We build motor- and engine-driven pressure washers for contractors and vehicle yards. We want our own pump for them: a bare-shaft triplex plunger pump for water, bolted to our existing frames.

1. Volume: 4,000 a year.
2. Output: at least 18 L/min at 1,450 rpm, from a 15 kW four-pole motor.
3. Pressure: 300 bar continuously, with peaks of 350 bar when the frame's unloader acts.
4. Life: 2,000 running hours for the drive and the pressure-holding parts.
5. Water: clean, up to 60 °C. Supply pressure can fall to 0.5 bar.
6. Frame: a flat deck with four M10 screws from below, 135 mm apart square to the shaft and 132 mm apart along it. One pair lies 27 mm from the shaft line, which is 65 mm above the deck.
7. Drive: shaft end 28 mm in diameter and 50 mm long, with an 8 mm key to DIN 6885. Gearboxes centre on a 110 mm diameter round the shaft.
8. Hand: some frames need the shaft on the left, some on the right, from the same stocked parts. Hoses (G3/4 in, G1/2 out) must connect on either side.
9. Space: 350 mm square to the shaft, and 175 mm above the deck.
10. Mass: at most 22 kg ready to run, as one fitter lifts it.
11. Service: water seals, plungers and valves are changed on the frame without draining the oil. Leaking water must stay out of the oil.
12. Cost: 300 dollars ex works.
13. Shop: we turn, mill, grind, press, cut and bend sheet, weld, mould plastics, harden, paint and assemble. Regular suppliers cover castings, forgings, extrusions, springs, rubber, technical ceramics and standard parts.

**Design reasoning**

**Loads behind the washer's numbers**

The pump works at 300 bar, but the unloader's peaks load the same parts, so I size them at 350 bar. At 1,450 rpm, 2,000 hours is 170 million strokes, so every loaded part must stay under its fatigue limit.

**Plunger and stroke**

Three 18 mm plungers with 20 mm stroke sweep 3 × 254 mm² × 20 mm = 15.3 cm³ a turn, or 22.1 L/min. At 300 bar that is 11.1 kW in the water, and 12.3 kW at the shaft if 90% efficient. The 15 kW motor covers it.

For the same volume, a 20 mm plunger needs 16 mm of stroke, but its thrust at 350 bar rises from 8.9 to 11 kN. A 16 mm plunger needs 25 mm, and rubs its seals at 1.2 m/s on average instead of 0.97. I stay with 18 mm.

**A crank, with the plungers lying flat**

A swashplate would put the thrust of two loaded plungers, 17.8 kN, on a turning thrust bearing, and needs springs to draw the plungers back. A crank does both strokes. From its axis to the front of the pump is 226 mm, so upright plungers would break the 175 mm height limit.

The crank has three pins 42 mm apart, 120 degrees apart and 10 mm off the axis. With the middle and one outer plunger loaded, the middle pin bends under about 459 N m. On 34.95 mm that is 109 MPa nominal, more in the fillets. I use forged 42CrMo4, induction hardened and ground.

**One case, closed from the sides**

A case split upright along the crank would carry plunger thrust through its joint screws. I keep it in one piece. The crank swings within 61 mm and passes through a 72 mm hub bore, and a cover in each hub holds a 32206 taper roller bearing. A shim under the blind cover sets the end play. One-piece rods would need a built-up crank, so the rods have bolted caps, reached through the open rear.

Mass decides the metal. Walls of 4 to 5 mm round a 182 × 141 × 119 mm box are about 0.5 L. Iron would add 2.3 kg there, and more in hubs, guides and bosses, which would use up what the limit leaves. The case is A356 aluminium.

Feet and oil ports are repeated above and below. For the other hand the case is turned over, and the manifold and rear cover are refitted upright.

**Catching the side thrust**

With 54 mm rods, a plunger pushes sideways with 8.9 × 10/53 = 1.7 kN. A 100 mm rod would nearly halve that, but make the pump 355 mm long, over the limit.

A piston-type crosshead round a rod eye 24 mm high and 20 mm wide needs 31 mm inside. With 4 mm skirts it is 39 mm across, which leaves 3 mm of metal between bores. Instead the rod is forked. The plunger base ends in a 12 mm tongue between the fork's eyes, and two cast shoes carry the 22 mm guide bore on above and below it, as far as the pin's rearmost place.

The rods are die-cast A380 and run directly on the steel: about 10 MPa at the crankpin and 28 MPa at the eyes at 350 bar.

**Ceramic only where the water seals run**

A solid ceramic plunger would need a joint that pulls on ceramic. I use a bought alumina tube, 18 × 10 × 48 mm, clamped on a steel base by a screw through its bore. It carries 65 MPa of compression at its rear end, plus the clamping. The seals span 22 mm and the stroke is 20 mm, so 48 mm leaves 6 mm over. A plain tube also serves the cost aim.

**Sealing in two steps**

The front V-seal holds the pressure, backed by a PTFE ring and a brass weep ring. What passes it returns through a drilling to the inlet, so the rear V-seal sees only supply pressure. Drips beyond that meet a scraper disc on each plunger and fall through slots in front of the oil seals. A gutter drains them when the case is turned over. Nitrile suits 60 °C water.

**Six equal valves in one forging**

The discharge valves stand upright. Inlet valves mirrored below them would end 80 mm under the shaft, 15 mm below the deck's face and hard to reach, so they lie level with their plugs in front. One 11 mm drilling joins both valves to each chamber. All six sets are alike, which saves tooling.

The plate lifts 2.5 mm, which opens π × 15 × 2.5 = 118 mm². Peak flow of 386 cm³/s passes at 3.3 m/s, and the 11 mm drilling at 4.1 m/s. Whether a 0.5 bar supply at 60 °C fills the chambers isn't shown: the suction losses must be worked out.

Stainless steel would resist water as well but costs more to buy and cut. A brass block of 84 × 168 × 128 mm weighs 15 kg before machining. Hot-forged CW617N brings the shape close to size, so cost decides for it. The thinnest wall round a discharge plug is about 6.4 mm: 35 × 15.55/6.4 = 85 MPa on average. The 10.9 mm between two plugs serves both bores: 35 × 31.1/10.9 = 100 MPa. Where the drillings cross the chambers, the pressure pulses and the stress peaks; fatigue there is still to be calculated.

As forged, the bosses round the inlet valves come level with the feet and would touch a flat deck. Their underside is milled to stand 2.2 mm above it, which leaves more than 6.4 mm of wall round the inlet plugs.

Two loaded chambers push the manifold off with 2 × 35 MPa × 531 mm² = 37 kN, or 4.6 kN on average for each of eight M10 screws. At 40 N m each clamps with about 20 kN. Plain case sides would leave only about 2 mm of wall beside the outer threads, and if that split, the manifold could work loose under pressure. Pads on the sides, 4 mm thick, make it about 6 mm and add under 0.1 kg.

**Making 4,000 a year**

- Case: sand cast with cores, because the oil-port bosses inside the roof and floor would trap a steel core drawn to the rear. Seats are then milled and bored.
- Covers, rods and caps: die cast, with draft and even walls. Fits, joints, grooves and the rods' fork slots are machined.
- Plunger bases, crosshead pins, valve seats and plates: turned, hardened, ground.
- Plugs, seal cases and weep rings: turned from brass bar.
- Valve cages and filler cap: moulded, with openings along the pull.
- Bought: ceramic tubes, bearings, seals, O-rings, screws, dowel sleeves, key, port plugs and sight glass.

**Order of assembly**

1. Press the oil seals into the case. Pin the rods to their bases and slide them in from the rear.
2. Feed the crank in from the side and press on the bearing cones. Fit the covers with cups already pressed in.
3. Bolt on the rod caps, then the rear cover.
4. Clamp the ceramic tubes to the bases.
5. Load the seal stacks into the manifold, slide it over the plungers and tighten its screws.
6. Drop in the valves and screw down their plugs. Fit port plugs, key, plate and filler cap.

**Check against the brief**

- Volume: the processes suit 4,000 a year.
- Output: to be tested. Of 22.1 L/min swept, 18% may be lost. Motor power: met at 300 bar, where 11.1 kW in the water stays within 15 kW down to 74% efficiency. At 350 bar, 14.3 kW rests on the assumed 90%, which has to be measured.
- Pressure and life: to be tested, after the open fatigue sums.
- Water: to be tested.
- Frame: met, screws 135 × 132 mm apart, shaft 65 mm up and 27 mm from the rear pair. The manifold's underside clears the flat deck by 2.2 mm.
- Drive: met, 28 × 50 mm with an 8 mm key. The open cover's corners give the 110 mm centring.
- Hand and hoses: met. The case turns over, and the manifold has a G3/4 inlet and a G1/2 outlet at each end.
- Space: met, 309 mm and 156 mm.
- Mass: estimated at under 20 kg filled, to be weighed.
- Service: met. Eight screws free the manifold, and the oil stays behind its own seals. Keeping leaks out of the oil: to be tested.
- Cost: not costed. The forged brass, plain ceramic tubes, die-cast rods and shared valve parts serve it.

Weak spots, all still open:

- The case is estimated to come close to its as-cast fatigue limit at 350 bar, so the foundry treats it to T6. Its margin in that state needs a sum.
- The crankpin fillets come close to their fatigue limit at 350 bar if a belt pulls toward the manifold. The induction hardening therefore runs through them. If the margin with the belt's pull proves too small, their 1.5 mm radius must grow.
- With all tolerances against it, crankpin play falls to about 0.02 mm. The rod's bore must be opened or the tolerances narrowed.
- With the case turned over, the rating plate faces the deck. It needs a second frame on the opposite face, which isn't in the model yet.

design.py (build123d, millimetres) builds the pieces and their assembly, and ends with product, the parts list, where each made piece names the folder of its shop programs. Its other words: bodies: what moves as one, the first standing still; joins: how the copies of a body hold; joints: a tree, each at 0 in the pose drawn; holds_by: the pair that keeps a setting, or hand, or load; stops: copies that meet at the end of a range; loops: pins that close a linkage; springs: their two ends; order: each copy with the way it comes from, and how far; show: about six seconds of the product at work; stands: false if it is held, hung or bolted down; mounted: what a wall, door or bench holds; yearly: how many are made in a year; spec: the ratings, loads, sizes and flows of such a product; aside: pushed off its place meanwhile. Part 1 of 2:

FILE: design.py
"""Triplex ceramic plunger pump: 18 mm plungers, 20 mm stroke, 21 L/min at 1450 rpm, 300 bar."""
import math
from functools import cache

from build123d import *


# Sizes count from the middle of the crankshaft: x to the rear, z up, the drive end toward -y.
PITCH = 42
LANES = (-PITCH, 0, PITCH)
G12, G34, G_PITCH = 20.955, 26.441, 1.814  # ISO 228 pipe threads G1/2 and G3/4
G12_CORE, G34_CORE = 19, 24.5
COARSE = {6: 1, 8: 1.25, 10: 1.5}
TAP_DRILL = {6: 5, 8: 6.8, 10: 8.5}
PLAY, TIGHT = 0.05, 0.02  # running and press fits, on the diameter
STOCK, CAST_STOCK, DRAFT = 0.5, 3, 1  # on die castings and on the sand casting
CORD = 2  # O-rings
LEAD, SEAL_LEAD = 1.2, 0.7  # depth of the 30 degree lead-ins: for seal cases and V-seals, and for cased oil seals

# Crankcase
CASE_FRONT, CASE_REAR, CASE_SIDE, ROOF = -131, 51, 70.5, 59.5
RIB_PITCH, RIB_W, RIB_TOP = 16.5, 3, 64
FLANGE_T, FLANGE_SIDE, FLANGE_R = 6, 71.5, 9
FOOT_XS, FOOT_Y, FOOT_Z, FOOT_D, FOOT_TAP, FOOT_EDGE = (-108, 27), 66, 65, 19, 16, 0.8
FOOT_RIM = FOOT_D / 2 - FOOT_Z * math.tan(math.radians(DRAFT))
FEET = [(x, y) for x in FOOT_XS for y in (-FOOT_Y, FOOT_Y)]
HUB_HALF, HUB_Y, HUB_R, HUB_BORE = 44, 88, 13, 72
PANEL_X, PANEL_Y, PANEL_Z = 49, 73, 56
BELT_Y, BELT_Z, BELT_END = 73.5, 5, 77
THREAD_PAD, THREAD_PAD_Z = 4, 32  # thickens the sides beside the outer manifold threads
FILLER_AT, FILLER_BOSS, FILLER_Z, FILLER_CAST = (-40, -PITCH / 2), 39, 63.5, 66
SUMP_D, SUMP_Z = 33, 58.5  # seat in both oil ports, which keeps the bottom plug's head 0.5 inside the feet
PLATE_X, PLATE_L, PLATE_W, PLATE_T, PLATE_Z = 12, 38, 63, 0.5, 62
ROOM_Y, ROOM_Z, ROOM_CORNER = 65.5, 55.5, 101
BULKHEAD_FRONT, BULKHEAD_REAR, GUIDE_REAR = -113, -108, -79
SHOE_END, SHOE_W, SHOE_TIP, SHOE_ROOT, SHOE_BLEND = -44, 10, 34, 50, 5  # the guides run on above and below the crosshead pins
GUIDE_D, OIL_SEAL_D, OIL_SEAL_H, REGISTER = 22, 30, 7, 4
DRAIN_W, DRAIN_DEPTH, DRAIN_TOP, GUTTER_Z, GUTTER_DEPTH = 6, REGISTER + 2, 25, 53, 2.5
OIL_WAY_W, OIL_WAY_DEPTH = 6, 1.5
OIL_PORT_BOSS, OIL_PORT_CORE, OIL_PORT_Z = 37, 22.5, 47  # inside the case

# Covers
BOLT_AT, BOLT_TAP = 31, 15
BOLTS = [(a, b) for a in (-BOLT_AT, BOLT_AT) for b in (-BOLT_AT, BOLT_AT)]
COVER_T, CENTRING_D = 7, 110  # 110 centring for a gearbox or motor flange
SPIGOT_L, SHIM_T, CUP_TIGHT = 22, 0.3, 0.04  # the cups stay tight to 80 C
GLAND_W, GLAND_DEPTH = 2.7, 1.65  # groove for a 2 mm O-ring
SHAFT_SEAL_D, SHAFT_SEAL_H, SHAFT_SEAL_DEPTH = 52, 7, 7.3  # DIN 3760 30 x 52 x 7
SEAL_SHOULDER_D, SEAL_SHOULDER_T, SEAL_COLLAR_D, SHELF = 47, 2, 56.5, 2
BACK_T, BACK_WALL, BACK_DOME, FIN_TIP, FIN_TOP = 5, 3.5, 12, 11, 17
BACK_SCREWS = [(y, z) for y in (-62, 62) for z in (-53, 53)]
BACK_BOSS, DRAIN_Z, DRAIN_D, DRAIN_PITCH = 20, -44, 18, 1.5
BACK_RING_OFFSET, BACK_GROOVE_W, BACK_GROOVE_DEPTH = 3, 3, 1.5

# Crank drive
THROW, PHASES = 10, (180, 60, 300)
JOURNAL_D, JOURNAL_END, SHAFT_D, SHAFT_END = 30, 104, 28, 154
TRACK_D, TRACK_AT = 29.9, 84  # the bearing passes clear over the shaft seal's track
KEY_W, KEY_H, KEY_L, KEY_DEPTH, KEY_AT = 8, 7, 45, 4, 129  # DIN 6885
CENTRE_D, CENTRE_TAP = 12, 22  # DIN 332 centre with an M10 thread
SHOULDER, SHOULDER_D, BLIND_END, BLIND_CENTRE_D = 62, 39, -83, 5
CRANKPIN_D, CRANKPIN_L, CRANKPIN_R, WEB_D, WEB_AT, CRANK_DRAFT = 35, 28.4, 1.5, 40, 16, 12
BEARING_D, BEARING_T, BEARING_CONE, BEARING_CUP, CUP_SHOULDER_D = 62, 21.25, 20, 17, 53.5  # ISO 355 32206
ROD_L, ROD_W, BIG_END_D, SMALL_END_D, SMALL_END_W = 54, 28, 47, 24, 34
ROD_BOLT_Y, ROD_BOSS_L, ROD_BOSS_W, OIL_HOLE = 24, 15, 12, 4
BIG_END_RELIEF = 0.03  # across the joint, where the screws draw the bore in, so that it is round once bolted
BIG_END_BORE, BIG_END_CENTRE = CRANKPIN_D + BIG_END_RELIEF, (BIG_END_RELIEF / 2, 0)
ROD_SCREW_HOLE = 6.6  # ISO 273 medium for M6, so that only the dowel sleeves place the cap
ROD_SCREWS = [(-ROD_BOLT_Y, 0), (ROD_BOLT_Y, 0)]
DOWEL_D, DOWEL_BORE, DOWEL_L, DOWEL_SEAT, DOWEL_DRILL = 8, 6.3, 8, 4.5, 7.8
FORK_W, FORK_DEPTH, PIN_D, ROD_RIB, EYE_OIL_HOLE = 13, 26, 15, 3, 3  # 25 MPa on the eyes at 300 bar
CHEEKS = [side * (FORK_W + SMALL_END_W) / 4 for side in (-1, 1)]

# Plungers and their seals
BASE_TAIL, BASE_L, TONGUE_W, TONGUE_END, NOSE_L, BASE_TAP = 11, 83, 12, 13, 3, 19
PIN_TIGHT, GUIDE_PLAY = 0.04, 0.06  # the fit alone holds the crosshead pin, and swells the tongue a little in its guide
SCRAPER_D, SCRAPER_T = 24, 0.5
PLUNGER_D, SLEEVE_BORE, SLEEVE_L = 18, 10, 48
TENSION_L, TENSION_THREAD, TENSION_AF, TENSION_HEAD = 63, 18, 13, 5
TENSION_LAND, TENSION_GROOVE, TENSION_GROOVE_D, COPPER_T = 3, 3, 8, 1
SEAL_CASE_D, SEAL_CASE_L, SEAL_CASE_NOSE, SEAL_CASE_GROOVE, LEAK_ROOM_L = 36, 30, 34, 7, 22
PRY_W, PRY_DEPTH, STACK_PLAY = 2, 1.5, 0.2
V_SEAL_D, V_SEAL_H, V_GROOVE = 26, 5, 6
WEEP_T, WEEP_SPIGOT, WEEP_BORE, WEEP_HOLE, WEEP_GROOVE_D, WEEP_GROOVE_W, PRESSURE_T = 6, 3, 18.2, 1.5, 20, 2, 2
SEAL_CASE_X = CASE_FRONT + REGISTER
WEEP_X = SEAL_CASE_X - SEAL_CASE_L
PRESSURE_X = WEEP_X - WEEP_T - WEEP_SPIGOT
STACK_DEPTH, V_SEAL_DEPTH = CASE_FRONT - WEEP_X + WEEP_T + STACK_PLAY, CASE_FRONT - PRESSURE_X + PRESSURE_T + V_GROOVE

# Manifold
FORGE_STOCK, FORGE_DRAFT = 1.5, 3
FACE_X, HEAD_SIDE, HEAD_TOP, HEAD_R = -211, 71, 61.5, 8
OUT_X, IN_X, PORT_Z, PORT_Y, OUT_D, IN_D, PORT_TAP = -178, -162, 43, 84, 38, 40, 17
VALVE_X, DECK_Z, DECK_REAR, COLUMN_D = -192, 63, -165, 45
PORT_BLEND = 4  # constant radius at the roots of the ports
PORT_SINK = 0.8  # ISO 1179 ports, with flat faces for the sealing rings
LOW_Z, LOW_X, LOW_D, LOW_FRONT, SPOT_D = -40, -209, 50, -213, 43
PAD_D, PAD_X = 30, -214.5
UNDERSIDE = FOOT_Z - 2.2  # milled clear of the frame's deck
SCREW_Z, SCREW_SEAT, SCREW_BOSS, SCREW_FRONT, SCREW_TAP = 20, -205.5, 24, -214, 28
SCREWS = [(k * PITCH / 2, z) for k in (-3, -1, 1, 3) for z in (-SCREW_Z, SCREW_Z)]
CHAMBER_D, CHAMBER_X, RISER_D, RISER_X = 20, -204, 11, -189
OUT_GALLERY, IN_GALLERY = 10, 16
RETURN_D, RETURN_L, RETURN_X, RETURN_ANGLE = 3, 28, -144, 45
RETURN_SPOT_D, RETURN_SPOT_DEPTH = 5, 3  # spot face in the bore's wall, on which the slanting drill starts square

# Valves: heights count from the floor of the pocket
POCKET_D, POCKET_L, POCKET_LAND, VALVE_BORE = 25, 34, 6, 15
SEAT_H, SEAT_FLANGE, SEAT_BEAD, SEAT_BEAD_D, SNAP = 8, 4.6, 6.2, 21, 0.4
SEAT_LEAD, SEAT_LEAD_ANGLE = 0.7, 20  # the O-ring goes onto the seat over this lead-in, whose edges are tumbled round
DISC_D, DISC_T, DISC_HUB_D, DISC_HUB_H, LIFT = 18, 2.5, 8.5, 1.5, 2.5
CAGE_H, CAGE_T, CAGE_LEG, BARB_W, SPRING_D, SPRING_WIRE = 21, 2, 3.6, 10, 10.5, 0.7
SPRING_L = CAGE_H - CAGE_T - SEAT_H - DISC_T
PLUG_D, PLUG_PITCH, PLUG_THREAD, PLUG_TAP, PLUG_NECK_D, PLUG_RECESS_D = 30, 1.5, 16, 18.5, 27.8, 21
PLUG_L, PLUG_GLAND_D, PLUG_LEAD = POCKET_L - CAGE_H, PLUG_NECK_D + 2 * GLAND_DEPTH, 0.6

# Valve plugs: M30 x 1.5, with an O-ring in the neck under the collar
COLLAR_D, COLLAR_T, PLUG_AF, PLUG_CORNERS, PLUG_H = 41, 4.5, 32, 35.5, 17

# Filler cap
CAP_D, CAP_H, CAP_FLUTES, FLUTE_W, FLUTE_DEPTH, GASKET_D, GASKET_T = 42, 23, 10, 5, 1, 39, 5
CAP_WALL, CAP_STUB, VENT_D, NOTCH_W, NOTCH_H, GASKET_SQUEEZE = 2.5, 19, 4.6, 4, 2, 0.6
STICK_D, STICK_HOLE, STICK_L, STICK_GRIP, STICK_MARKS = 4, 3.9, 105, 12, (5, 17)  # 0.9 L of oil stands midway between the marks

UP = (Align.CENTER, Align.CENTER, Align.MIN)
DOWN = (Align.CENTER, Align.CENTER, Align.MAX)


def tan(degrees):
    return math.tan(math.radians(degrees))


def turned(profile):
    """A solid of revolution about z, from (radius, z) corners."""
    with BuildPart() as body:
        with BuildSketch(Plane.XZ):
            Polygon(*profile, align=None)
        revolve(axis=Axis.Z)
    return body.part


def ring(inside, outside, thickness):
    with BuildPart() as body:
        Cylinder(outside / 2, thickness, align=UP)
        Hole(inside / 2)
    return body.part


def bores(*steps):
    """A stepped hole down from z = 0, from (diameter, depth) pairs."""
    tops = [0, *(depth for d, depth in steps)]
    return turned([(0, 0), *((d / 2, -z) for (d, depth), top in zip(steps, tops) for z in (top, depth)), (0, -tops[-1])])


def lead_in(d, depth, z=0):
    """The 30 degree chamfer at the mouth of a bore that runs down from z."""
    return turned([(0, z), (d / 2 + depth * tan(30), z), (d / 2, z - depth), (0, z - depth)])


def drilled_depth(size, depth):
    return depth + 2 * COARSE[size]


def tapped(size, depth):
    """A blind tapped hole down from z = 0, with the drill's point."""
    r, floor = TAP_DRILL[size] / 2, drilled_depth(size, depth)
    return turned([(0, 0), (size / 2, 0), (size / 2, -depth), (r, -depth), (r, -floor), (0, -floor - r / tan(59))])


def core_pin(d, depth, draft=1.5):
    """A drafted round boss or core, down from z = 0."""
    return turned([(0, 0), (d / 2, 0), (d / 2 - depth * tan(draft), -depth), (0, -depth)])


def blended(body, bosses, radius):
    """Bosses joined to a body with a fillet all round their roots."""
    with BuildPart() as both:
        add(body)
        add(bosses)
        fillet(both.edges(Select.NEW), radius)
    return both.part


def facing_front(x):
    return Plane((x, 0, 0), x_dir=(0, 1, 0), z_dir=(-1, 0, 0))


def facing_side(sign, y):
    return Plane((0, sign * y, 0), x_dir=(1, 0, 0), z_dir=(0, sign, 0))


def facing_up(sign, z):
    return Plane((0, 0, sign * z), x_dir=(1, 0, 0), z_dir=(0, 0, sign))


def across(plane, points):
    """Places on a plane that faces front or rear, given by (y, z)."""
    return [Pos(0, y, z) * plane.location for y, z in points]


def opening(grow=0):
    """The opening of the crank room, with its corners filled for the screws."""
    cut = ROOM_Y + ROOM_Z - ROOM_CORNER + grow * (2 - math.sqrt(2))
    with BuildSketch() as section:
        Rectangle(2 * (ROOM_Y + grow), 2 * (ROOM_Z + grow))
        chamfer(section.vertices(), cut)
        fillet(section.vertices(), 10 + grow)
    return section.sketch


def lump(x0, x1, side, top, radius=0, along=Axis.X, edge=0):
    """A drafted block on the case's parting plane, with two top edges rounded, and perhaps the edges of its sides."""
    with BuildPart() as block:
        with BuildSketch():
            with Locations(((x0 + x1) / 2, 0)):
                Rectangle(x1 - x0, 2 * side)
        extrude(amount=top)
        draft(block.faces().filter_by(Axis.Z, reverse=True), Plane.XY, DRAFT)
        if radius:
            fillet(block.faces().sort_by(Axis.Z)[-1].edges().filter_by(along), radius)
        if edge:
            fillet([e for f in block.faces().sort_by(Axis.Y)[::len(block.faces()) - 1] for e in f.edges() if e.center().Z > 1], edge)
    return block.part


@cache
def case_outside():
    """The casting before it is cored, with stock on the faces that are milled."""
    front, rear, top = CASE_FRONT - CAST_STOCK, CASE_REAR + CAST_STOCK, FOOT_Z + CAST_STOCK - 1
    feet = [Pos(p) * core_pin(FOOT_D, top, DRAFT).mirror(Plane.XY) for p in FEET]
    panel = blended(lump(-PANEL_X, PANEL_X, PANEL_Y, PANEL_Z, HUB_R, Axis.Y, 1.5), [lump(-HUB_HALF, HUB_HALF, HUB_Y + CAST_STOCK, HUB_HALF, HUB_R, Axis.Y)], 3)
    with BuildPart() as body:
        add(blended(lump(front - 2, rear + 2, CASE_SIDE, ROOF, 2), feet[:2], 1.5))
        add([panel, *feet[2:]])
        add(lump(front - 2, FOOT_XS[0], CASE_SIDE + THREAD_PAD, THREAD_PAD_Z, 1.5))
        add(lump(CASE_REAR - FLANGE_T - 1, rear + 2, FLANGE_SIDE + 1, RIB_TOP, FLANGE_R))
        add(lump(FOOT_XS[0], -HUB_HALF, BELT_Y, BELT_Z, 1.5))
        add(lump(-PANEL_X - 2, 2 - HUB_HALF, BELT_END, BELT_Z, 1.5))
        with BuildSketch(Plane.YZ.offset(front)):  # cooling ribs
            with Locations((0, ROOF - 1)):
                with GridLocations(RIB_PITCH, 0, 9, 1):
                    Trapezoid(RIB_W, RIB_TOP - ROOF + 1, 86, align=(Align.CENTER, Align.MIN))
            fillet(vertices().group_by(Axis.Y)[-1], 0.8)
        extrude(amount=CASE_REAR - front - 2)
        with Locations((*FILLER_AT, ROOF - 1)):
            Cone(FILLER_BOSS / 2 + 0.3, FILLER_BOSS / 2, FILLER_CAST - ROOF + 1, align=UP)
        add(lump(front, rear, 2 * HUB_Y, 2 * FOOT_Z), mode=Mode.INTERSECT)
        mirror(about=Plane.XY)
        with BuildSketch(Plane.XY.offset(ROOF)):  # frame of the rating plate
            with Locations((PLATE_X, 0)):
                RectangleRounded(PLATE_L + 8, PLATE_W + 8, 2)
        extrude(amount=RIB_TOP - ROOF, taper=3)
        with BuildSketch(Plane.XY.offset(PLATE_Z)):
            with Locations((PLATE_X, 0)):
                RectangleRounded(PLATE_L + 3, PLATE_W + 3, 1)
        extrude(amount=5, taper=-5, mode=Mode.SUBTRACT)
    return body.part


def guide_tube():
    """A guide tube along z, with its end filleted into the flanks of its two shoes."""
    length = GUIDE_REAR - BULKHEAD_REAR + 1
    with BuildPart() as tube:
        Cone(GUIDE_D / 2 + 6, GUIDE_D / 2 + 4.25, length + SHOE_BLEND, align=UP)
        with BuildSketch(Plane.XZ):
            Rectangle(2 * GUIDE_D, length, align=(Align.CENTER, Align.MIN))
            Rectangle(SHOE_W, 2 * length, align=(Align.CENTER, Align.MIN))
            fillet(vertices().group_by(Axis.Y)[1].filter_by(lambda v: abs(v.X) < SHOE_W), SHOE_BLEND)
        extrude(amount=GUIDE_D, both=True, mode=Mode.INTERSECT)
        with Locations((0, 0, length)):
            Cylinder(GUIDE_D / 2 - 2, SHOE_BLEND, align=UP, mode=Mode.SUBTRACT)
    return tube.part


@cache
def room_core():
    """The crank room and the two hubs."""
    lanes, bulkhead = [(y, 0) for y in LANES], Plane.YZ.offset(BULKHEAD_REAR - 1)
    with BuildPart() as room:
        add(lump(BULKHEAD_REAR, CASE_REAR + 2 * CAST_STOCK, ROOM_Y, ROOM_Z, 4))
        mirror(about=Plane.XY)
        for x, length in ((BULKHEAD_REAR - 1, FOOT_D / 2 + 1), (FOOT_XS[1] - FOOT_D / 2, CASE_REAR)):  # corners filled for the screws
            with BuildSketch(Plane.YZ.offset(x)):
                Rectangle(2 * HUB_Y, 2 * FOOT_Z)
                add(opening(), mode=Mode.SUBTRACT)
            extrude(amount=length, mode=Mode.SUBTRACT)
        with Locations(*across(bulkhead, lanes)):
            add(guide_tube(), mode=Mode.SUBTRACT)
        for y in LANES:  # guide shoes, which reach into the rod's fork and take its side thrust
            with BuildSketch(Plane.XZ.offset(y)):
                bore = GUIDE_D / 2 - 2.5
                Polygon((BULKHEAD_REAR - 1, bore), (SHOE_END, bore), (SHOE_END, SHOE_TIP), (BULKHEAD_REAR - 1, SHOE_ROOT), align=None)
                mirror(about=Plane.XZ)
            extrude(amount=SHOE_W / 2, both=True, mode=Mode.SUBTRACT)
        with Locations(*across(bulkhead, SCREWS)):
            Cone(9, 8, 15, align=UP, mode=Mode.SUBTRACT)
        with Locations(*[Pos(FILLER_AT) * facing_up(sign, OIL_PORT_Z).location for sign in (1, -1)]):  # hollow bosses for the oil ports' threads
            Cone(OIL_PORT_BOSS / 2, OIL_PORT_BOSS / 2 + 0.5, ROOM_Z - OIL_PORT_Z + 1, align=UP, mode=Mode.SUBTRACT)
            Cone(OIL_PORT_CORE / 2, OIL_PORT_CORE / 2 - 0.5, ROOF - OIL_PORT_Z, align=UP)
        Cylinder(HUB_BORE / 2 - 2, 2 * (HUB_Y + CAST_STOCK), rotation=(90, 0, 0))
    return room.part


@cache
def front_core():
    """The plunger guides, and the pockets above and below them."""
    front, depth = CASE_FRONT - CAST_STOCK, BULKHEAD_FRONT - CASE_FRONT + CAST_STOCK
    with BuildPart() as webs:
        with BuildSketch():
            Rectangle(2 * HUB_Y, 2 * SCREW_Z + 4)
            with Locations(*SCREWS):
                Circle(9.5)
            with GridLocations(PITCH, 0, 2, 1):
                Rectangle(6, 2 * ROOF)
            fillet(vertices().filter_by(lambda v: abs(v.Y) < ROOM_Z and abs(v.X) < ROOM_Y), 3)
        extrude(amount=depth, taper=2)
    with BuildPart() as core:
        add(Plane.YZ.offset(front) * extrude(opening(), depth, taper=2, mode=Mode.PRIVATE))
        add(facing_front(BULKHEAD_FRONT) * webs.part, mode=Mode.SUBTRACT)
        with Locations(*across(facing_front(front), [(y, 0) for y in LANES])):
            add(core_pin(OIL_SEAL_D - 3, DRAIN_DEPTH + OIL_SEAL_H))
            add(core_pin(GUIDE_D - 3, GUIDE_REAR - front, 0.5))
            with Locations((GUIDE_D / 2 + OIL_WAY_DEPTH - OIL_WAY_W / 2, 0)):  # oil reaches the guide and its seal along this groove
                Cylinder(OIL_WAY_W / 2, GUIDE_REAR - front, align=DOWN)
    return core.part

def make_crankcase():
    front = facing_front(CASE_FRONT)
    with BuildPart() as case:
        add(case_outside())
        add([room_core(), front_core()], mode=Mode.SUBTRACT)
        with Locations(((CASE_FRONT + CASE_REAR) / 2, 0, 0)):  # milled faces
            Box(CASE_REAR - CASE_FRONT, 2 * HUB_Y, 2 * FOOT_Z, mode=Mode.INTERSECT)
        with Locations(*across(front, [(y, 0) for y in LANES])):
            add(bores((SEAL_CASE_D, REGISTER), (OIL_SEAL_D, DRAIN_DEPTH + OIL_SEAL_H), (GUIDE_D, SHOE_END - CASE_FRONT)), mode=Mode.SUBTRACT)
            add([lead_in(SEAL_CASE_D, LEAD), lead_in(OIL_SEAL_D, SEAL_LEAD, -REGISTER)], mode=Mode.SUBTRACT)
        with BuildSketch(Plane.YZ.offset(CASE_FRONT)):  # leaks drain behind the seal cases, however these are turned
            for y in LANES:
                SlotCenterPoint((y, (DRAIN_TOP - FOOT_Z) / 2), (y, DRAIN_TOP), DRAIN_W)
        extrude(amount=DRAIN_DEPTH, mode=Mode.SUBTRACT)
        with BuildSketch(Plane.YZ.offset(CASE_FRONT)):  # their way out when the case is turned over for the other shaft side
            SlotCenterPoint(((HUB_Y - PITCH) / 2, GUTTER_Z), (HUB_Y, GUTTER_Z), DRAIN_W)
        extrude(amount=GUTTER_DEPTH, mode=Mode.SUBTRACT)
        with Locations(*across(front, SCREWS)):
            add(tapped(10, SCREW_TAP), mode=Mode.SUBTRACT)
        with Locations(*across(Plane.YZ.offset(CASE_REAR), BACK_SCREWS)):
            add(tapped(8, BOLT_TAP), mode=Mode.SUBTRACT)
        for sign in (1, -1):
            with Locations(facing_side(sign, HUB_Y)):
                Cylinder(HUB_BORE / 2, 27, align=DOWN, mode=Mode.SUBTRACT)
                add(lead_in(HUB_BORE, 1), mode=Mode.SUBTRACT)
                with Locations(*BOLTS):
                    add(tapped(8, BOLT_TAP), mode=Mode.SUBTRACT)
            with Locations(*[Pos(p) * facing_up(sign, FOOT_Z).location for p in FEET]):
                add(tapped(10, FOOT_TAP), mode=Mode.SUBTRACT)
                Cone(5, 5.6, 0.6, align=DOWN, mode=Mode.SUBTRACT)
                add(turned([(FOOT_RIM - FOOT_EDGE, 0), (FOOT_RIM + 0.1, -FOOT_EDGE - 0.1), (FOOT_RIM + 0.1, 0)]), mode=Mode.SUBTRACT)
            with Locations(Pos(FILLER_AT) * facing_up(sign, FILLER_Z).location):
                add(bores((SUMP_D, FILLER_Z - SUMP_Z), (G34, FILLER_Z - OIL_PORT_Z)), mode=Mode.SUBTRACT)
                Cylinder(FILLER_BOSS / 2 + 0.5, 5, align=UP, mode=Mode.SUBTRACT)
    return case.part

def rear_cover_outside():
    with BuildPart() as body:
        with BuildSketch(Plane.XY.offset(-STOCK)):
            RectangleRounded(2 * FLANGE_SIDE + 1, 2 * RIB_TOP, FLANGE_R)
        extrude(amount=BACK_T + STOCK, taper=2)
        with BuildSketch(Plane.XY.offset(BACK_T)):
            add(opening())
        extrude(amount=BACK_DOME - BACK_T, taper=25)
        for x in range(-3, 4):  # fins
            with BuildSketch(Plane.YZ.offset(x * RIB_PITCH - RIB_W)):
                Polygon((-RIB_TOP + 1, 1), (RIB_TOP - 1, 1), (RIB_TOP - 1.5, FIN_TIP), (ROOM_Z - 15, FIN_TOP), (15 - ROOM_Z, FIN_TOP), (1.5 - RIB_TOP, FIN_TIP), align=None)
            slab = extrude(amount=2 * RIB_W, mode=Mode.PRIVATE)
            with BuildSketch(Plane.XZ):
                with Locations((x * RIB_PITCH, 1)):
                    Trapezoid(RIB_W + 1, FIN_TOP, 87, align=(Align.CENTER, Align.MIN))
            add(extrude(amount=RIB_TOP, both=True, mode=Mode.PRIVATE) & slab)
        with BuildSketch(Plane.XY.offset(BACK_T)):  # short fins between the screws
            with GridLocations(2 * FLANGE_SIDE - 4, 0, 2, 1):
                RectangleRounded(RIB_W, 76, 1)
        extrude(amount=FIN_TIP - BACK_T, taper=3)
        for z, d in ((0, 38), (DRAIN_Z, 25)):  # sight glass and drain
            with Locations((0, z, BACK_T)):
                Cone(d / 2 + 0.5, d / 2, BACK_BOSS + STOCK - BACK_T, align=UP)
    return body.part


def rear_cover_core():
    with BuildPart() as core:
        with BuildSketch(Plane.XY.offset(-STOCK)):
            add(opening())
        extrude(amount=BACK_DOME - BACK_WALL + STOCK, taper=25)
        for z, d in ((0, G34_CORE), (DRAIN_Z, DRAIN_D - DRAIN_PITCH)):
            with Locations((0, z, 0)):
                Cone(d / 2 - 0.1, d / 2 - 0.8, BACK_BOSS + STOCK, align=UP)
        with Locations(*[(y, z, -STOCK) for y, z in BACK_SCREWS]):
            Cone(4.6, 4.3, BACK_T + STOCK, align=UP)
    return core.part


def make_rear_cover():
    with BuildPart() as cover:
        add(rear_cover_outside())
        add(rear_cover_core(), mode=Mode.SUBTRACT)
        Box(4 * FLANGE_SIDE, 4 * RIB_TOP, BACK_BOSS, align=UP, mode=Mode.INTERSECT)
        with BuildSketch():  # O-ring groove
            add(opening(BACK_RING_OFFSET + BACK_GROOVE_W / 2))
            add(opening(BACK_RING_OFFSET - BACK_GROOVE_W / 2), mode=Mode.SUBTRACT)
        extrude(amount=BACK_GROOVE_DEPTH, mode=Mode.SUBTRACT)
        Hole(G34 / 2)
        with Locations((0, DRAIN_Z)):
            Hole(DRAIN_D / 2)
    return cover.part


CUP_FLOOR = SHOULDER + BEARING_T - HUB_Y
BLIND_FLOOR, SEAL_FLOOR = COVER_T - 4, COVER_T - SHAFT_SEAL_DEPTH


def bearing_cover_outside(open_end):
    with BuildPart() as body:
        with BuildSketch(Plane.XY.offset(-STOCK)):
            Rectangle(2 * HUB_HALF, 2 * HUB_HALF)
            Circle(CENTRING_D / 2 + STOCK, mode=Mode.INTERSECT)
            fillet(vertices(), 4)
        extrude(amount=COVER_T + STOCK, taper=2)
        fillet(body.faces().sort_by(Axis.Z)[-1].edges(), 1)
        with Locations((0, 0, -STOCK)):
            Cone(HUB_BORE / 2 + 0.3, HUB_BORE / 2 + 0.6, SPIGOT_L, align=DOWN)
        if open_end:
            with Locations((0, 0, COVER_T)):
                add(core_pin(SHAFT_SEAL_D - STOCK, SHAFT_SEAL_DEPTH - STOCK, 3), mode=Mode.SUBTRACT)
    return body.part


def bearing_cover_core(open_end):
    cup, collar, neck, under = BEARING_D / 2, SEAL_COLLAR_D / 2, SEAL_SHOULDER_D / 2, SEAL_FLOOR - SEAL_SHOULDER_T
    seal_seat = [(collar + 0.2, SHELF), (collar, under), (neck + 0.2, under), (neck, SEAL_FLOOR + STOCK), (0, SEAL_FLOOR + STOCK)]
    floor = [(neck + 0.4, SHELF), (neck, BLIND_FLOOR), (0, BLIND_FLOOR)]
    with BuildPart() as core:
        add(turned([(0, -SPIGOT_L - STOCK), (cup - 0.2, -SPIGOT_L - STOCK), (cup - 0.9, SHELF), *(seal_seat if open_end else floor)]))
        with BuildPart(mode=Mode.PRIVATE) as ribs:  # they carry the bearing
            with BuildSketch():
                with PolarLocations(cup, 12):
                    RectangleRounded(BEARING_D - CUP_SHOULDER_D, 2.8, 0.8)
            extrude(amount=SHELF - CUP_FLOOR + STOCK, taper=3)
        add(facing_up(-1, -SHELF) * ribs.part, mode=Mode.SUBTRACT)
        with Locations(*[(a, b, -STOCK) for a, b in BOLTS]):
            Cone(4.7, 4.3, COVER_T + STOCK, align=UP)
    return core.part


SPIGOT_R = (HUB_BORE - PLAY) / 2
SPIGOT_GROOVE = -2


def bearing_cover(open_end):
    """Spigot."""
    groove, cup = HUB_BORE / 2 - GLAND_DEPTH, (BEARING_D - CUP_TIGHT) / 2
    with BuildPart() as cover:
        add(bearing_cover_outside(open_end))
        add(bearing_cover_core(open_end), mode=Mode.SUBTRACT)
        add(turned([(0, COVER_T), (CENTRING_D / 2, COVER_T), (CENTRING_D / 2, 0), (SPIGOT_R, 0), (SPIGOT_R, SPIGOT_GROOVE), (groove, SPIGOT_GROOVE), (groove, SPIGOT_GROOVE - GLAND_W), (SPIGOT_R, SPIGOT_GROOVE - GLAND_W),
                    (SPIGOT_R, 1 - SPIGOT_L), (SPIGOT_R - 1, -SPIGOT_L), (cup + 0.5, -SPIGOT_L), (cup, 1 - SPIGOT_L), (cup, CUP_FLOOR), (0, CUP_FLOOR)]), mode=Mode.INTERSECT)
    return cover.part


def make_open_cover():
    with BuildPart() as cover:
        add(bearing_cover(open_end=True))
        with Locations((0, 0, COVER_T)):  # the seal goes in from outside, down to a shoulder
            add([bores((SHAFT_SEAL_D, SHAFT_SEAL_DEPTH)), lead_in(SHAFT_SEAL_D, SEAL_LEAD)], mode=Mode.SUBTRACT)
    return cover.part


def make_closed_cover():
    return bearing_cover(open_end=False)


def make_shim():  # one shim of the set that is chosen to suit
    with BuildPart() as shim:
        with BuildSketch():
            RectangleRounded(2 * HUB_HALF - 2, 2 * HUB_HALF - 1, HUB_R - 1)
            Circle(HUB_BORE / 2 + 0.5, mode=Mode.SUBTRACT)
            with Locations(*BOLTS):
                Circle(4.5, mode=Mode.SUBTRACT)
        extrude(amount=SHIM_T)
    return shim.part


# The crankshaft lies along its own z, with the drive end at +z and the keyway at +y.
CRANKPINS = [(THROW * math.cos(math.radians(a)), THROW * math.sin(math.radians(a)), -y) for a, y in zip(PHASES, LANES)]
BLIND_SHOULDER = -SHOULDER - SHIM_T


def crank_stations():
    """(x, y, z, radius) of each round section of the forging."""
    s = FORGE_STOCK
    rows = [(0, 0, SHAFT_END + 3 * s, JOURNAL_D / 2 + s), (0, 0, SHOULDER + 2 * s, JOURNAL_D / 2 + s), (0, 0, SHOULDER + s, SHOULDER_D / 2), (0, 0, SHOULDER - s, SHOULDER_D / 2)]
    half = [(WEB_AT, WEB_D / 2), (CRANKPIN_L / 2 - 0.5, WEB_D / 2), (CRANKPIN_L / 2 - 2, CRANKPIN_D / 2 + s)]
    for x, y, z in CRANKPINS:
        rows += [(x, y, z + dz, r) for dz, r in half] + [(x, y, z - dz, r) for dz, r in half[::-1]]
    return rows + [(0, 0, -z - SHIM_T, r) for x, y, z, r in rows[3:0:-1]] + [(0, 0, BLIND_END - 3 * s, JOURNAL_D / 2 + s)]


def crank_forging():
    with BuildPart() as forging:
        for x, y, z, r in crank_stations():
            with BuildSketch(Plane((x, y, z))):
                with BuildLine():  # round, with draft up to the parting
                    arc = CenterArc((0, 0), r, CRANK_DRAFT, 180 - 2 * CRANK_DRAFT)
                    tip = r / math.cos(math.radians(CRANK_DRAFT))
                    Line(arc @ 1, (-tip, 0))
                    Line((tip, 0), arc @ 0)
                    mirror(about=Plane.XZ)
                make_face()
        loft(ruled=True)
        with BuildSketch(Plane.YZ):  # draft on both ends
            half = [(0, SHAFT_END + 2 * FORGE_STOCK), (WEB_D, SHAFT_END - 1), (WEB_D, BLIND_END + 1), (0, BLIND_END - 2 * FORGE_STOCK)]
            Polygon(*half[::-1], *[(-y, z) for y, z in half[1:3]], align=None)
        extrude(amount=WEB_D, both=True, mode=Mode.INTERSECT)
    return forging.part


JOURNAL_R = (JOURNAL_D + TIGHT) / 2


def make_crankshaft():
    r, track, end = JOURNAL_R, TRACK_D / 2, SHAFT_D / 2
    with BuildPart() as shaft:
        add(crank_forging())
        add(turned([(0, SHAFT_END), (end - 1, SHAFT_END), (end, SHAFT_END - 1), (end, JOURNAL_END), (track - 0.3, JOURNAL_END), (track, JOURNAL_END - 1), (track, TRACK_AT), (r, TRACK_AT),
                    (r, SHOULDER), (WEB_D, SHOULDER), (WEB_D, BLIND_SHOULDER), (r, BLIND_SHOULDER), (r, BLIND_END + 1), (r - 1, BLIND_END), (0, BLIND_END)]), mode=Mode.INTERSECT)
        with BuildPart(mode=Mode.PRIVATE) as groove:
            with BuildSketch(Plane.XZ):
                with Locations(((CRANKPIN_D - PLAY) / 2, 0)):
                    RectangleRounded(10, CRANKPIN_L, CRANKPIN_R, align=(Align.MIN, Align.CENTER))
            revolve(axis=Axis.Z)
        with Locations(*CRANKPINS):
            add(groove.part, mode=Mode.SUBTRACT)
        with BuildSketch(Plane((0, end - KEY_DEPTH, KEY_AT), x_dir=(0, 0, 1), z_dir=(0, 1, 0))):
            SlotOverall(KEY_L, KEY_W - TIGHT)
        extrude(amount=KEY_H, mode=Mode.SUBTRACT)
        with Locations((0, 0, SHAFT_END)):
            add(tapped(10, CENTRE_TAP), mode=Mode.SUBTRACT)
            Cone(0, CENTRE_D / 2, CENTRE_D / 2 / tan(30), align=DOWN, mode=Mode.SUBTRACT)
        with Locations((0, 0, BLIND_END), *[(x, y, BLIND_END) for x, y, z in CRANKPINS]):  # centres for turning
            Cone(BLIND_CENTRE_D / 2, 0, BLIND_CENTRE_D / 2 / tan(30), align=UP, mode=Mode.SUBTRACT)
    return shaft.part


def half_eye(d, stock=0.3):
    """Core for one side of a bearing eye, with a cast chamfer."""
    return turned([(0, 0), (d / 2 - stock - 0.5, 0), (d / 2 - stock, ROD_W / 2 - 1.8), (d / 2 + 1.5, ROD_W / 2), (0, ROD_W / 2)])


def big_end_casting(shank):
    """Rod or cap as cast, on the -x side of the joint."""
    with BuildPart() as body:
        with BuildSketch():
            Circle(BIG_END_D / 2)
            if shank:
                Polygon((-10, 18), (-ROD_L, SMALL_END_D / 2 - 0.5), (-ROD_L, 0.5 - SMALL_END_D / 2), (-10, -18), align=None)
        extrude(amount=ROD_W / 2, taper=1.5)
        with BuildSketch():
            Rectangle(2 * ROD_BOSS_L + 2 * STOCK * (not shank), 2 * ROD_BOLT_Y + ROD_BOSS_W)
        extrude(amount=ROD_BOSS_W / 2, taper=2)
        add(half_eye(CRANKPIN_D), mode=Mode.SUBTRACT)
        if shank:
            with BuildSketch(Plane.XY.offset(ROD_W / 2)):  # pockets, which leave two flanges and a rib
                Polygon((-10, 14), (-ROD_L, 7), (-ROD_L, -7), (-10, -14), align=None)
                Rectangle(2 * ROD_L, ROD_RIB, mode=Mode.SUBTRACT)
                Circle(BIG_END_D / 2 - 2, mode=Mode.SUBTRACT)
                with Locations((-ROD_L, 0)):
                    Circle(SMALL_END_D / 2, mode=Mode.SUBTRACT)
                fillet(vertices(), 2)
            extrude(amount=(ROD_RIB - ROD_W) / 2, taper=1.5, mode=Mode.SUBTRACT)
            with Locations((-ROD_L, 0)):
                Cone(SMALL_END_D / 2, SMALL_END_D / 2 - 0.4, SMALL_END_W / 2, align=UP)
                Cone(PIN_D / 2 - 0.9, PIN_D / 2 - 0.3, SMALL_END_W / 2, align=UP, mode=Mode.SUBTRACT)
        split(bisect_by=Plane((STOCK + 0.3, 0, 0), z_dir=(1, 0, tan(1.5))), keep=Keep.BOTTOM)
        mirror(about=Plane.XY)
    return body.part


def dowel_seat(d):
    """Reamed for a dowel sleeve, which keeps the cap in line with its rod."""
    return bores((d, DOWEL_SEAT), (DOWEL_DRILL, DOWEL_SEAT + 0.5))


def make_rod():
    with BuildPart() as rod:
        add(big_end_casting(True))
        split(bisect_by=Plane.YZ, keep=Keep.BOTTOM)
        with Locations(BIG_END_CENTRE):
            Hole(BIG_END_BORE / 2)
        with Locations((-ROD_L, 0)):
            Hole((PIN_D + 0.03) / 2)
        with Locations((FORK_DEPTH - ROD_L, 0)):
            Box(ROD_L, BIG_END_D, FORK_W, align=(Align.MAX, Align.CENTER, Align.CENTER), mode=Mode.SUBTRACT)
        with Locations(*across(facing_front(-ROD_L), [(0, z) for z in CHEEKS])):  # each eye dips up oil on its unloaded side
            Cylinder(EYE_OIL_HOLE / 2, SMALL_END_D, align=UP, mode=Mode.SUBTRACT)
        with Locations(*across(Plane.YZ, ROD_SCREWS)):
            Hole(3, ROD_BOSS_L + 1)
            add(dowel_seat(DOWEL_D + TIGHT), mode=Mode.SUBTRACT)
    return rod.part


def make_rod_cap():
    with BuildPart() as cap:
        add(big_end_casting(False))
        split(bisect_by=Plane.YZ, keep=Keep.BOTTOM)
        with Locations(BIG_END_CENTRE):
            Hole(BIG_END_BORE / 2)
        with Locations(*across(facing_front(-ROD_BOSS_L), ROD_SCREWS)):
            Hole(ROD_SCREW_HOLE / 2, ROD_BOSS_L + 1)
            Cylinder(6, 2, align=UP, mode=Mode.SUBTRACT)
        with Locations(*across(Plane.YZ, ROD_SCREWS)):
            add(dowel_seat(DOWEL_D - TIGHT), mode=Mode.SUBTRACT)
        with Locations(Plane.YZ):
            Hole(OIL_HOLE / 2)
    return cap.part


def pin_profile(grind=0):
    r, h = PIN_D / 2 + grind, SMALL_END_W / 2
    return [(0, h), (PIN_D / 2 - 0.25, h), (r, h - 0.5 - 2 * grind), (r, 0.5 + 2 * grind - h), (PIN_D / 2 - 0.25, -h), (0, -h)]


def make_crosshead_pin():
    return turned(pin_profile())


def base_profile(grind=0):
    r, nose = (GUIDE_D - GUIDE_PLAY) / 2, (SLEEVE_BORE - PLAY) / 2
    return [(0, BASE_L + NOSE_L), (nose - 0.4, BASE_L + NOSE_L), (nose, BASE_L + NOSE_L - 0.4), (nose, BASE_L), (r - 0.6, BASE_L), (r + grind, BASE_L - 1.5 - 2.5 * grind), (r + grind, 1 + grind - BASE_TAIL), (r - 1, -BASE_TAIL), (0, -BASE_TAIL)]


def make_plunger_base():
    with BuildPart() as base:
        add(turned(base_profile()))
        with Locations(*[(side * (TONGUE_W + GUIDE_D) / 2, 0, TONGUE_END) for side in (-1, 1)]):
            Box(GUIDE_D, GUIDE_D, 2 * GUIDE_D, align=DOWN, mode=Mode.SUBTRACT)
        with Locations(Plane.YZ):
            Hole((PIN_D - PIN_TIGHT) / 2)
        with Locations((0, 0, BASE_L + NOSE_L)):
            add(tapped(6, BASE_TAP), mode=Mode.SUBTRACT)
    return base.part


def make_scraper_disc():
    return ring(SLEEVE_BORE + 0.1, SCRAPER_D, SCRAPER_T)


def make_sleeve():
    with BuildPart() as sleeve:
        add(ring(SLEEVE_BORE, PLUNGER_D, SLEEVE_L))
        chamfer(sleeve.edges().filter_by(GeomType.CIRCLE).group_by(SortBy.RADIUS)[-1], 0.7)
    return sleeve.part


TENSION_R, TENSION_NECK = SLEEVE_BORE / 2 - 0.1, TENSION_LAND + TENSION_GROOVE + 2


def make_tension_screw():
    r, groove = TENSION_R, TENSION_GROOVE_D / 2
    with BuildPart() as screw:
        with BuildSketch():
            RegularPolygon(TENSION_AF / 2, 6, major_radius=False)
        extrude(amount=TENSION_HEAD)
        add(turned([(0, 0), (r, 0), (r, -TENSION_LAND), (groove, -TENSION_LAND), (groove, -TENSION_LAND - TENSION_GROOVE), (r, -TENSION_LAND - TENSION_GROOVE), (r, -TENSION_NECK),
                    (3, -TENSION_NECK - 4), (3, 0.6 - TENSION_L), (2.4, -TENSION_L), (0, -TENSION_L)]))
    return screw.part


def seal_case_profile():
    """Outside from the nose back, with grooves for the O-ring and to pry it out by; then inside from the rear forward."""
    r, nose, groove, g = (SEAL_CASE_D - PLAY) / 2, SEAL_CASE_NOSE / 2, SEAL_CASE_D / 2 - GLAND_DEPTH, SEAL_CASE_GROOVE
    v, lip, end = V_SEAL_D / 2, PLUNGER_D / 2 + 0.2, SEAL_CASE_L
    return [(nose, end), (nose, g + 8), (r, g + 6), (r, g + GLAND_W), (groove, g + GLAND_W), (groove, g), (r, g),
            (r, REGISTER), (r - PRY_DEPTH, REGISTER), (r - PRY_DEPTH, REGISTER - PRY_W), (r, REGISTER - PRY_W), (r, 0.5), (r - 0.5, 0),
            (v, 0), (v, LEAK_ROOM_L), (lip, LEAK_ROOM_L), (lip, end - V_GROOVE), (v, end - V_GROOVE), (v, end - 1), (v + 0.4, end)]


def make_seal_case():
    return turned(seal_case_profile())

def make_weep_ring():
    with BuildPart() as weep:
        add(ring(WEEP_BORE, SEAL_CASE_NOSE, WEEP_T))
        with Locations((0, 0, WEEP_T)):  # centres it in the V-seal's bore and shuts the pressure ring in
            add(ring(WEEP_BORE, V_SEAL_D - PLAY, WEEP_SPIGOT))
        with Locations((0, 0, WEEP_T / 2)):
            Cylinder(WEEP_GROOVE_D / 2, WEEP_GROOVE_W, mode=Mode.SUBTRACT)
        with Locations(Plane.XZ.shift_origin((0, 0, WEEP_T / 2))):
            Hole(WEEP_HOLE / 2)
    return weep.part


def make_pressure_ring():
    return ring(PLUNGER_D + PLAY, V_SEAL_D - PLAY, PRESSURE_T)


def drawn(section, parting, end):
    """A section in (y, z) on the parting, drafted along x to its end."""
    with BuildPart() as body:
        with BuildSketch(Plane.YZ.offset(parting)):
            add(section)
        extrude(amount=end - parting)
        draft([f for f in body.faces() if abs(f.normal_at().X) < 0.5], Plane((parting, 0, 0), z_dir=(end - parting, 0, 0)), FORGE_DRAFT)
    return body.part


def port_barrel(x, z, d):
    end = PORT_Y + FORGE_STOCK
    return Location((x, 0, z), (90, 0, 0)) * turned([(0, end + 2.5), (1, end + 2.5), (d / 2, end), (d / 2, -end), (1, -end - 2.5), (0, -end - 2.5)])


def port_half(body, x, z, d):
    """One die's half of a body, with the barrel of two ports blended into it."""
    with BuildPart() as half:
        add(body)
        add(port_barrel(x, z, d).split(Plane.YZ.offset(x), Keep.TOP if body.center().X > x else Keep.BOTTOM))
        fillet(half.edges(Select.NEW).filter_by(lambda e: abs(e.center().Y) > PITCH and abs(e.center().X - x) > 0.01), PORT_BLEND)
    return half.part


def valve_deck():
    """The three discharge columns, with the upper screw bosses and the outlets' front half."""
    r, column = SCREW_BOSS / 2, COLUMN_D / 2
    tangent = Vector(VALVE_X, PITCH) + Vector(0, column).rotate(Axis.Z, FORGE_DRAFT)
    far = tangent + Vector(2 * column, 2 * column * tan(FORGE_DRAFT))
    with BuildPart() as columns:
        with BuildSketch():
            Polygon((tangent.X, -tangent.Y), (far.X, -far.Y), far, tangent, align=None)
            with Locations(*[(VALVE_X, y) for y in LANES]):
                Circle(column)
            fillet(vertices().filter_by(lambda v: abs(v.Y) < PITCH and v.X < VALVE_X), 5)
        extrude(amount=DECK_Z + 10)
    boss = turned([(0, -20), (r + 20 * tan(FORGE_DRAFT), -20), (r - 45 * tan(FORGE_DRAFT), 45), (0, 45)])
    with BuildPart() as deck:
        add(blended(columns.part, [place * boss for place in across(facing_front(OUT_X), SCREWS[1::2])], 4))
        add(blended(columns.part, [port_barrel(OUT_X, PORT_Z, OUT_D)], 6))
        with BuildSketch(Plane.XZ):
            Polygon((OUT_X, DECK_Z + 2), (SCREW_FRONT, DECK_Z + 1), (SCREW_FRONT, SCREW_Z - r + 1), (FACE_X + 1, SCREW_Z - r - 3), (OUT_X, SCREW_Z - r - 3), align=None)
        extrude(amount=2 * PORT_Y, both=True, mode=Mode.INTERSECT)
    return deck.part


def rear_section(sign):
    """The block behind the parting, above or below the plungers, with the ribs of the outer screws."""
    with BuildSketch() as section:
        with Locations((0, sign * (HEAD_TOP + 4) / 2)):
            Rectangle(2 * HEAD_SIDE, HEAD_TOP - 4)
        fillet(vertices().filter_by(lambda v: abs(v.Y) > SCREW_Z), HEAD_R)
        with Locations(*[(y, sign * SCREW_Z) for y, z in (SCREWS[0], SCREWS[-1])]):
            Circle(SCREW_BOSS / 2)
        fillet(vertices().filter_by(lambda v: 5 < abs(v.Y) < 2 * SCREW_Z), 3)
        with Locations((0, sign * PANEL_EDGE)):
            Rectangle(4 * HEAD_SIDE, 2 * PANEL_EDGE, align=(Align.CENTER, Align.MAX if sign > 0 else Align.MIN), mode=Mode.SUBTRACT)
    return section.sketch

def chamber_pad():
    """The round pad in front of a plunger, blended into the face."""
    with BuildPart() as pad:
        Cylinder(PAD_D / 2 + 3, 1, align=DOWN)
        Cone(PAD_D / 2 + 1, PAD_D / 2, FACE_X - PAD_X, align=UP)
        fillet(pad.edges().filter_by(GeomType.CIRCLE).sort_by(SortBy.RADIUS)[:2], 1.5)
    return pad.part


PANEL_EDGE = 12
PARTING = [(OUT_X, SCREW_Z), (OUT_X, PANEL_EDGE - 3), (IN_X, 3 - PANEL_EDGE), (IN_X, -SCREW_Z)]


@cache
def manifold_forging():
    """The dies part through the outlets above and through the inlets below."""
    rear = CASE_FRONT + FORGE_STOCK
    with BuildSketch() as inlets:
        with Locations(*[(y, LOW_Z) for y in LANES]):
            Circle(LOW_D / 2)
        with Locations(*SCREWS[::2]):
            Circle(SCREW_BOSS / 2)
        fillet(vertices().filter_by(lambda v: v.Y > -SCREW_Z), 2)
        fillet(vertices().filter_by(lambda v: v.Y < -SCREW_Z), 6)
    with BuildPart() as low:
        add(drawn(inlets.sketch, IN_X, LOW_FRONT))
        fillet(low.faces().sort_by(Axis.X)[0].edges(), 1)
    with BuildPart() as body:
        for x, z in PARTING:  # the middle, round the plungers
            half = [(FACE_X, HEAD_SIDE - 1.6), (x, HEAD_SIDE - 0.1), (rear, HEAD_SIDE - 1.4)]
            with BuildSketch(Plane.XY.offset(z)):
                Polygon(*half[::-1], *[(a, -b) for a, b in half], align=None)
        loft(ruled=True)
        add(valve_deck())
        with BuildSketch(Plane.YZ.offset(OUT_X), mode=Mode.PRIVATE) as step:  # the deck runs on behind the parting
            with Locations((0, DECK_Z + 2)):
                Rectangle(2 * PITCH + COLUMN_D - 2, 12, align=(Align.CENTER, Align.MAX))
        add(drawn(step.sketch_local, OUT_X, DECK_REAR))
        add(port_half(low.part, IN_X, -PORT_Z, IN_D))
        add(port_half(drawn(rear_section(1), OUT_X, rear), OUT_X, PORT_Z, OUT_D))
        add(port_half(drawn(rear_section(-1), IN_X, rear), IN_X, -PORT_Z, IN_D))
        with Locations(*across(facing_front(FACE_X), [(y, 0) for y in LANES])):
            add(chamber_pad())
    return body.part


def valve_places():
    """Floors of the three inlet and three discharge pockets."""
    return across(facing_front(LOW_X + POCKET_L), [(y, LOW_Z) for y in LANES]) + [Location((VALVE_X, y, DECK_Z - POCKET_L)) for y in LANES]


def make_manifold():
    with BuildPart() as head:
        add(manifold_forging())
        with Locations((CASE_FRONT, 0, DECK_Z)):  # milled faces
            Box(100, 2 * PORT_Y, DECK_Z + UNDERSIDE, align=(Align.MAX, Align.CENTER, Align.MAX), mode=Mode.INTERSECT)
        with Locations(*across(facing_front(LOW_X), [(y, LOW_Z) for y in LANES])):
            Cylinder(SPOT_D / 2, 10, align=UP, mode=Mode.SUBTRACT)
            Cylinder(VALVE_BORE / 2, IN_X - LOW_X, align=DOWN, mode=Mode.SUBTRACT)
        with Locations(*[place * Pos(0, 0, POCKET_L) for place in valve_places()]):
            add(bores((PLUG_GLAND_D, GLAND_W), (PLUG_D, PLUG_TAP), (PLUG_D - PLUG_PITCH, POCKET_L - POCKET_LAND), (POCKET_D, POCKET_L)), mode=Mode.SUBTRACT)
            add([lead_in(PLUG_GLAND_D, PLUG_LEAD), lead_in(POCKET_D, 1, POCKET_LAND - POCKET_L)], mode=Mode.SUBTRACT)
        with Locations(*across(Plane.YZ.offset(CASE_FRONT), [(y, 0) for y in LANES])):
            add(bores((SEAL_CASE_D, STACK_DEPTH), (V_SEAL_D, V_SEAL_DEPTH), (CHAMBER_D, CASE_FRONT - CHAMBER_X)), mode=Mode.SUBTRACT)
            add([lead_in(SEAL_CASE_D, LEAD), lead_in(V_SEAL_D, LEAD, -STACK_DEPTH)], mode=Mode.SUBTRACT)
        with Locations(*[(RISER_X, y, DECK_Z - POCKET_L) for y in LANES]):  # joins both valves to the chamber
            Cylinder(RISER_D / 2, DECK_Z - POCKET_L - LOW_Z, align=DOWN, mode=Mode.SUBTRACT)
        with Locations(*[Location((RETURN_X, y, -SEAL_CASE_D / 2), (0, RETURN_ANGLE, 0)) for y in LANES]):  # seepage returns to the inlet
            Hole(RETURN_D / 2, RETURN_L)
            Hole(RETURN_SPOT_D / 2, RETURN_SPOT_DEPTH)
        with Locations(*across(facing_front(SCREW_SEAT), SCREWS)):
            Cylinder(8.5, 12, align=UP, mode=Mode.SUBTRACT)
            Cylinder(5.5, CASE_FRONT - SCREW_SEAT, align=DOWN, mode=Mode.SUBTRACT)
        for x, z, d, core, gallery in ((OUT_X, PORT_Z, G12, G12_CORE, OUT_GALLERY), (IN_X, -PORT_Z, G34, G34_CORE, IN_GALLERY)):
            with Locations(*[Pos(x, 0, z) * facing_side(sign, PORT_Y).location for sign in (-1, 1)]):
                add(bores((d, PORT_TAP), (core, PORT_TAP + 3), (gallery, PORT_Y)), mode=Mode.SUBTRACT)
                Cone(d / 2, d / 2 + PORT_SINK, PORT_SINK, align=DOWN, mode=Mode.SUBTRACT)
    return head.part


def seat_profile():
    bore, step, r, bead = VALVE_BORE / 2, POCKET_D / 2 - GLAND_DEPTH, POCKET_D / 2 - PLAY, SEAT_BEAD_D / 2
    return [(bore, SEAT_H), (bead - 0.6, SEAT_H), (bead, SEAT_H - 1.1), (bead, SEAT_BEAD), (bead - SNAP, SEAT_BEAD), (bead - SNAP, SEAT_FLANGE), (r, SEAT_FLANGE), (r, GLAND_W), (step, GLAND_W),
            (step, SEAT_LEAD), (step - SEAT_LEAD * tan(SEAT_LEAD_ANGLE), 0), (bore, 0)]


def make_valve_seat():
    return turned(seat_profile())


def disc_profile():
    r, hub, top = DISC_D / 2, DISC_HUB_D / 2, DISC_T + DISC_HUB_H
    return [(0, top), (hub - 0.5, top), (hub, top - 0.5), (hub, DISC_T), (r - 0.3, DISC_T), (r, DISC_T - 0.3), (r, 0), (0, 0)]


def make_valve_plate():
    return turned(disc_profile())


def make_valve_spring():
    return ring(SPRING_D - 2 * SPRING_WIRE, SPRING_D, SPRING_L)


CAGE_BORE, CAGE_GUIDE, BARB_TOP = SEAT_BEAD_D / 2 + 0.03, DISC_D / 2 + 0.2, SEAT_BEAD - 0.05


def between_legs(profile):
    """Four lengths of a ring, one in each window of the cage."""
    with BuildPart() as lengths:
        with PolarLocations(0, 2, angular_range=180):
            Box(POCKET_D, BARB_W, CAGE_H, align=UP)
        add(turned(profile), mode=Mode.INTERSECT)
    return lengths.part


def over_barbs():
    """The snap barbs lie open from above, so that the mould has no undercut."""
    return between_legs([(CAGE_GUIDE + 0.1, BARB_TOP), (CAGE_BORE, BARB_TOP), (CAGE_BORE, SEAT_H + 0.2), (CAGE_GUIDE + 0.1, SEAT_H + 0.2)])


def cage_core():
    """The room in the cage: snap barbs, plate guide, lift stop and spring seat."""
    spring, stop = SPRING_D / 2 + 0.3, SEAT_H + DISC_T + LIFT
    with BuildPart() as core:
        add(turned([(0, SEAT_FLANGE), (CAGE_BORE, SEAT_FLANGE), (CAGE_BORE, SEAT_H + 0.2), (CAGE_GUIDE + 0.1, SEAT_H + 0.2), (CAGE_GUIDE, stop),
                    (spring + 0.2, stop), (spring, CAGE_H - CAGE_T), (2.6, CAGE_H - CAGE_T), (2.5, CAGE_H), (0, CAGE_H)]))
        barbs = between_legs([(CAGE_BORE, SEAT_FLANGE), (CAGE_BORE, BARB_TOP), (CAGE_BORE - SNAP, BARB_TOP), (CAGE_BORE - SNAP, SEAT_FLANGE + 0.7)])
        add([barbs, over_barbs()], mode=Mode.SUBTRACT)
    return core.part


def cage_outside():
    r, top = POCKET_D / 2 - 0.15, SPRING_D / 2 + 0.2
    with BuildPart() as cage:
        with BuildSketch(Plane.XY.offset(SEAT_FLANGE)):  # four legs
            Rectangle(POCKET_D + 2, CAGE_LEG, rotation=45)
            Rectangle(POCKET_D + 2, CAGE_LEG, rotation=-45)
        extrude(amount=CAGE_H - SEAT_FLANGE, taper=1)
        with Locations((0, 0, SEAT_FLANGE)):
            Cylinder(POCKET_D, SEAT_H + 0.2 - SEAT_FLANGE, align=UP)
        with Locations((0, 0, CAGE_H)):
            Cone(top, top - 0.1, CAGE_T, align=DOWN)
        add(turned([(0, SEAT_FLANGE), (r, SEAT_FLANGE), (r - 0.2, SEAT_H + DISC_T + LIFT + 1), (top + 3, CAGE_H - 3), (top + 2.8, CAGE_H), (0, CAGE_H)]), mode=Mode.INTERSECT)
        add(over_barbs(), mode=Mode.SUBTRACT)
    return cage.part


def make_valve_cage():
    with BuildPart() as cage:
        add(cage_outside())
        add(cage_core(), mode=Mode.SUBTRACT)
    return cage.part
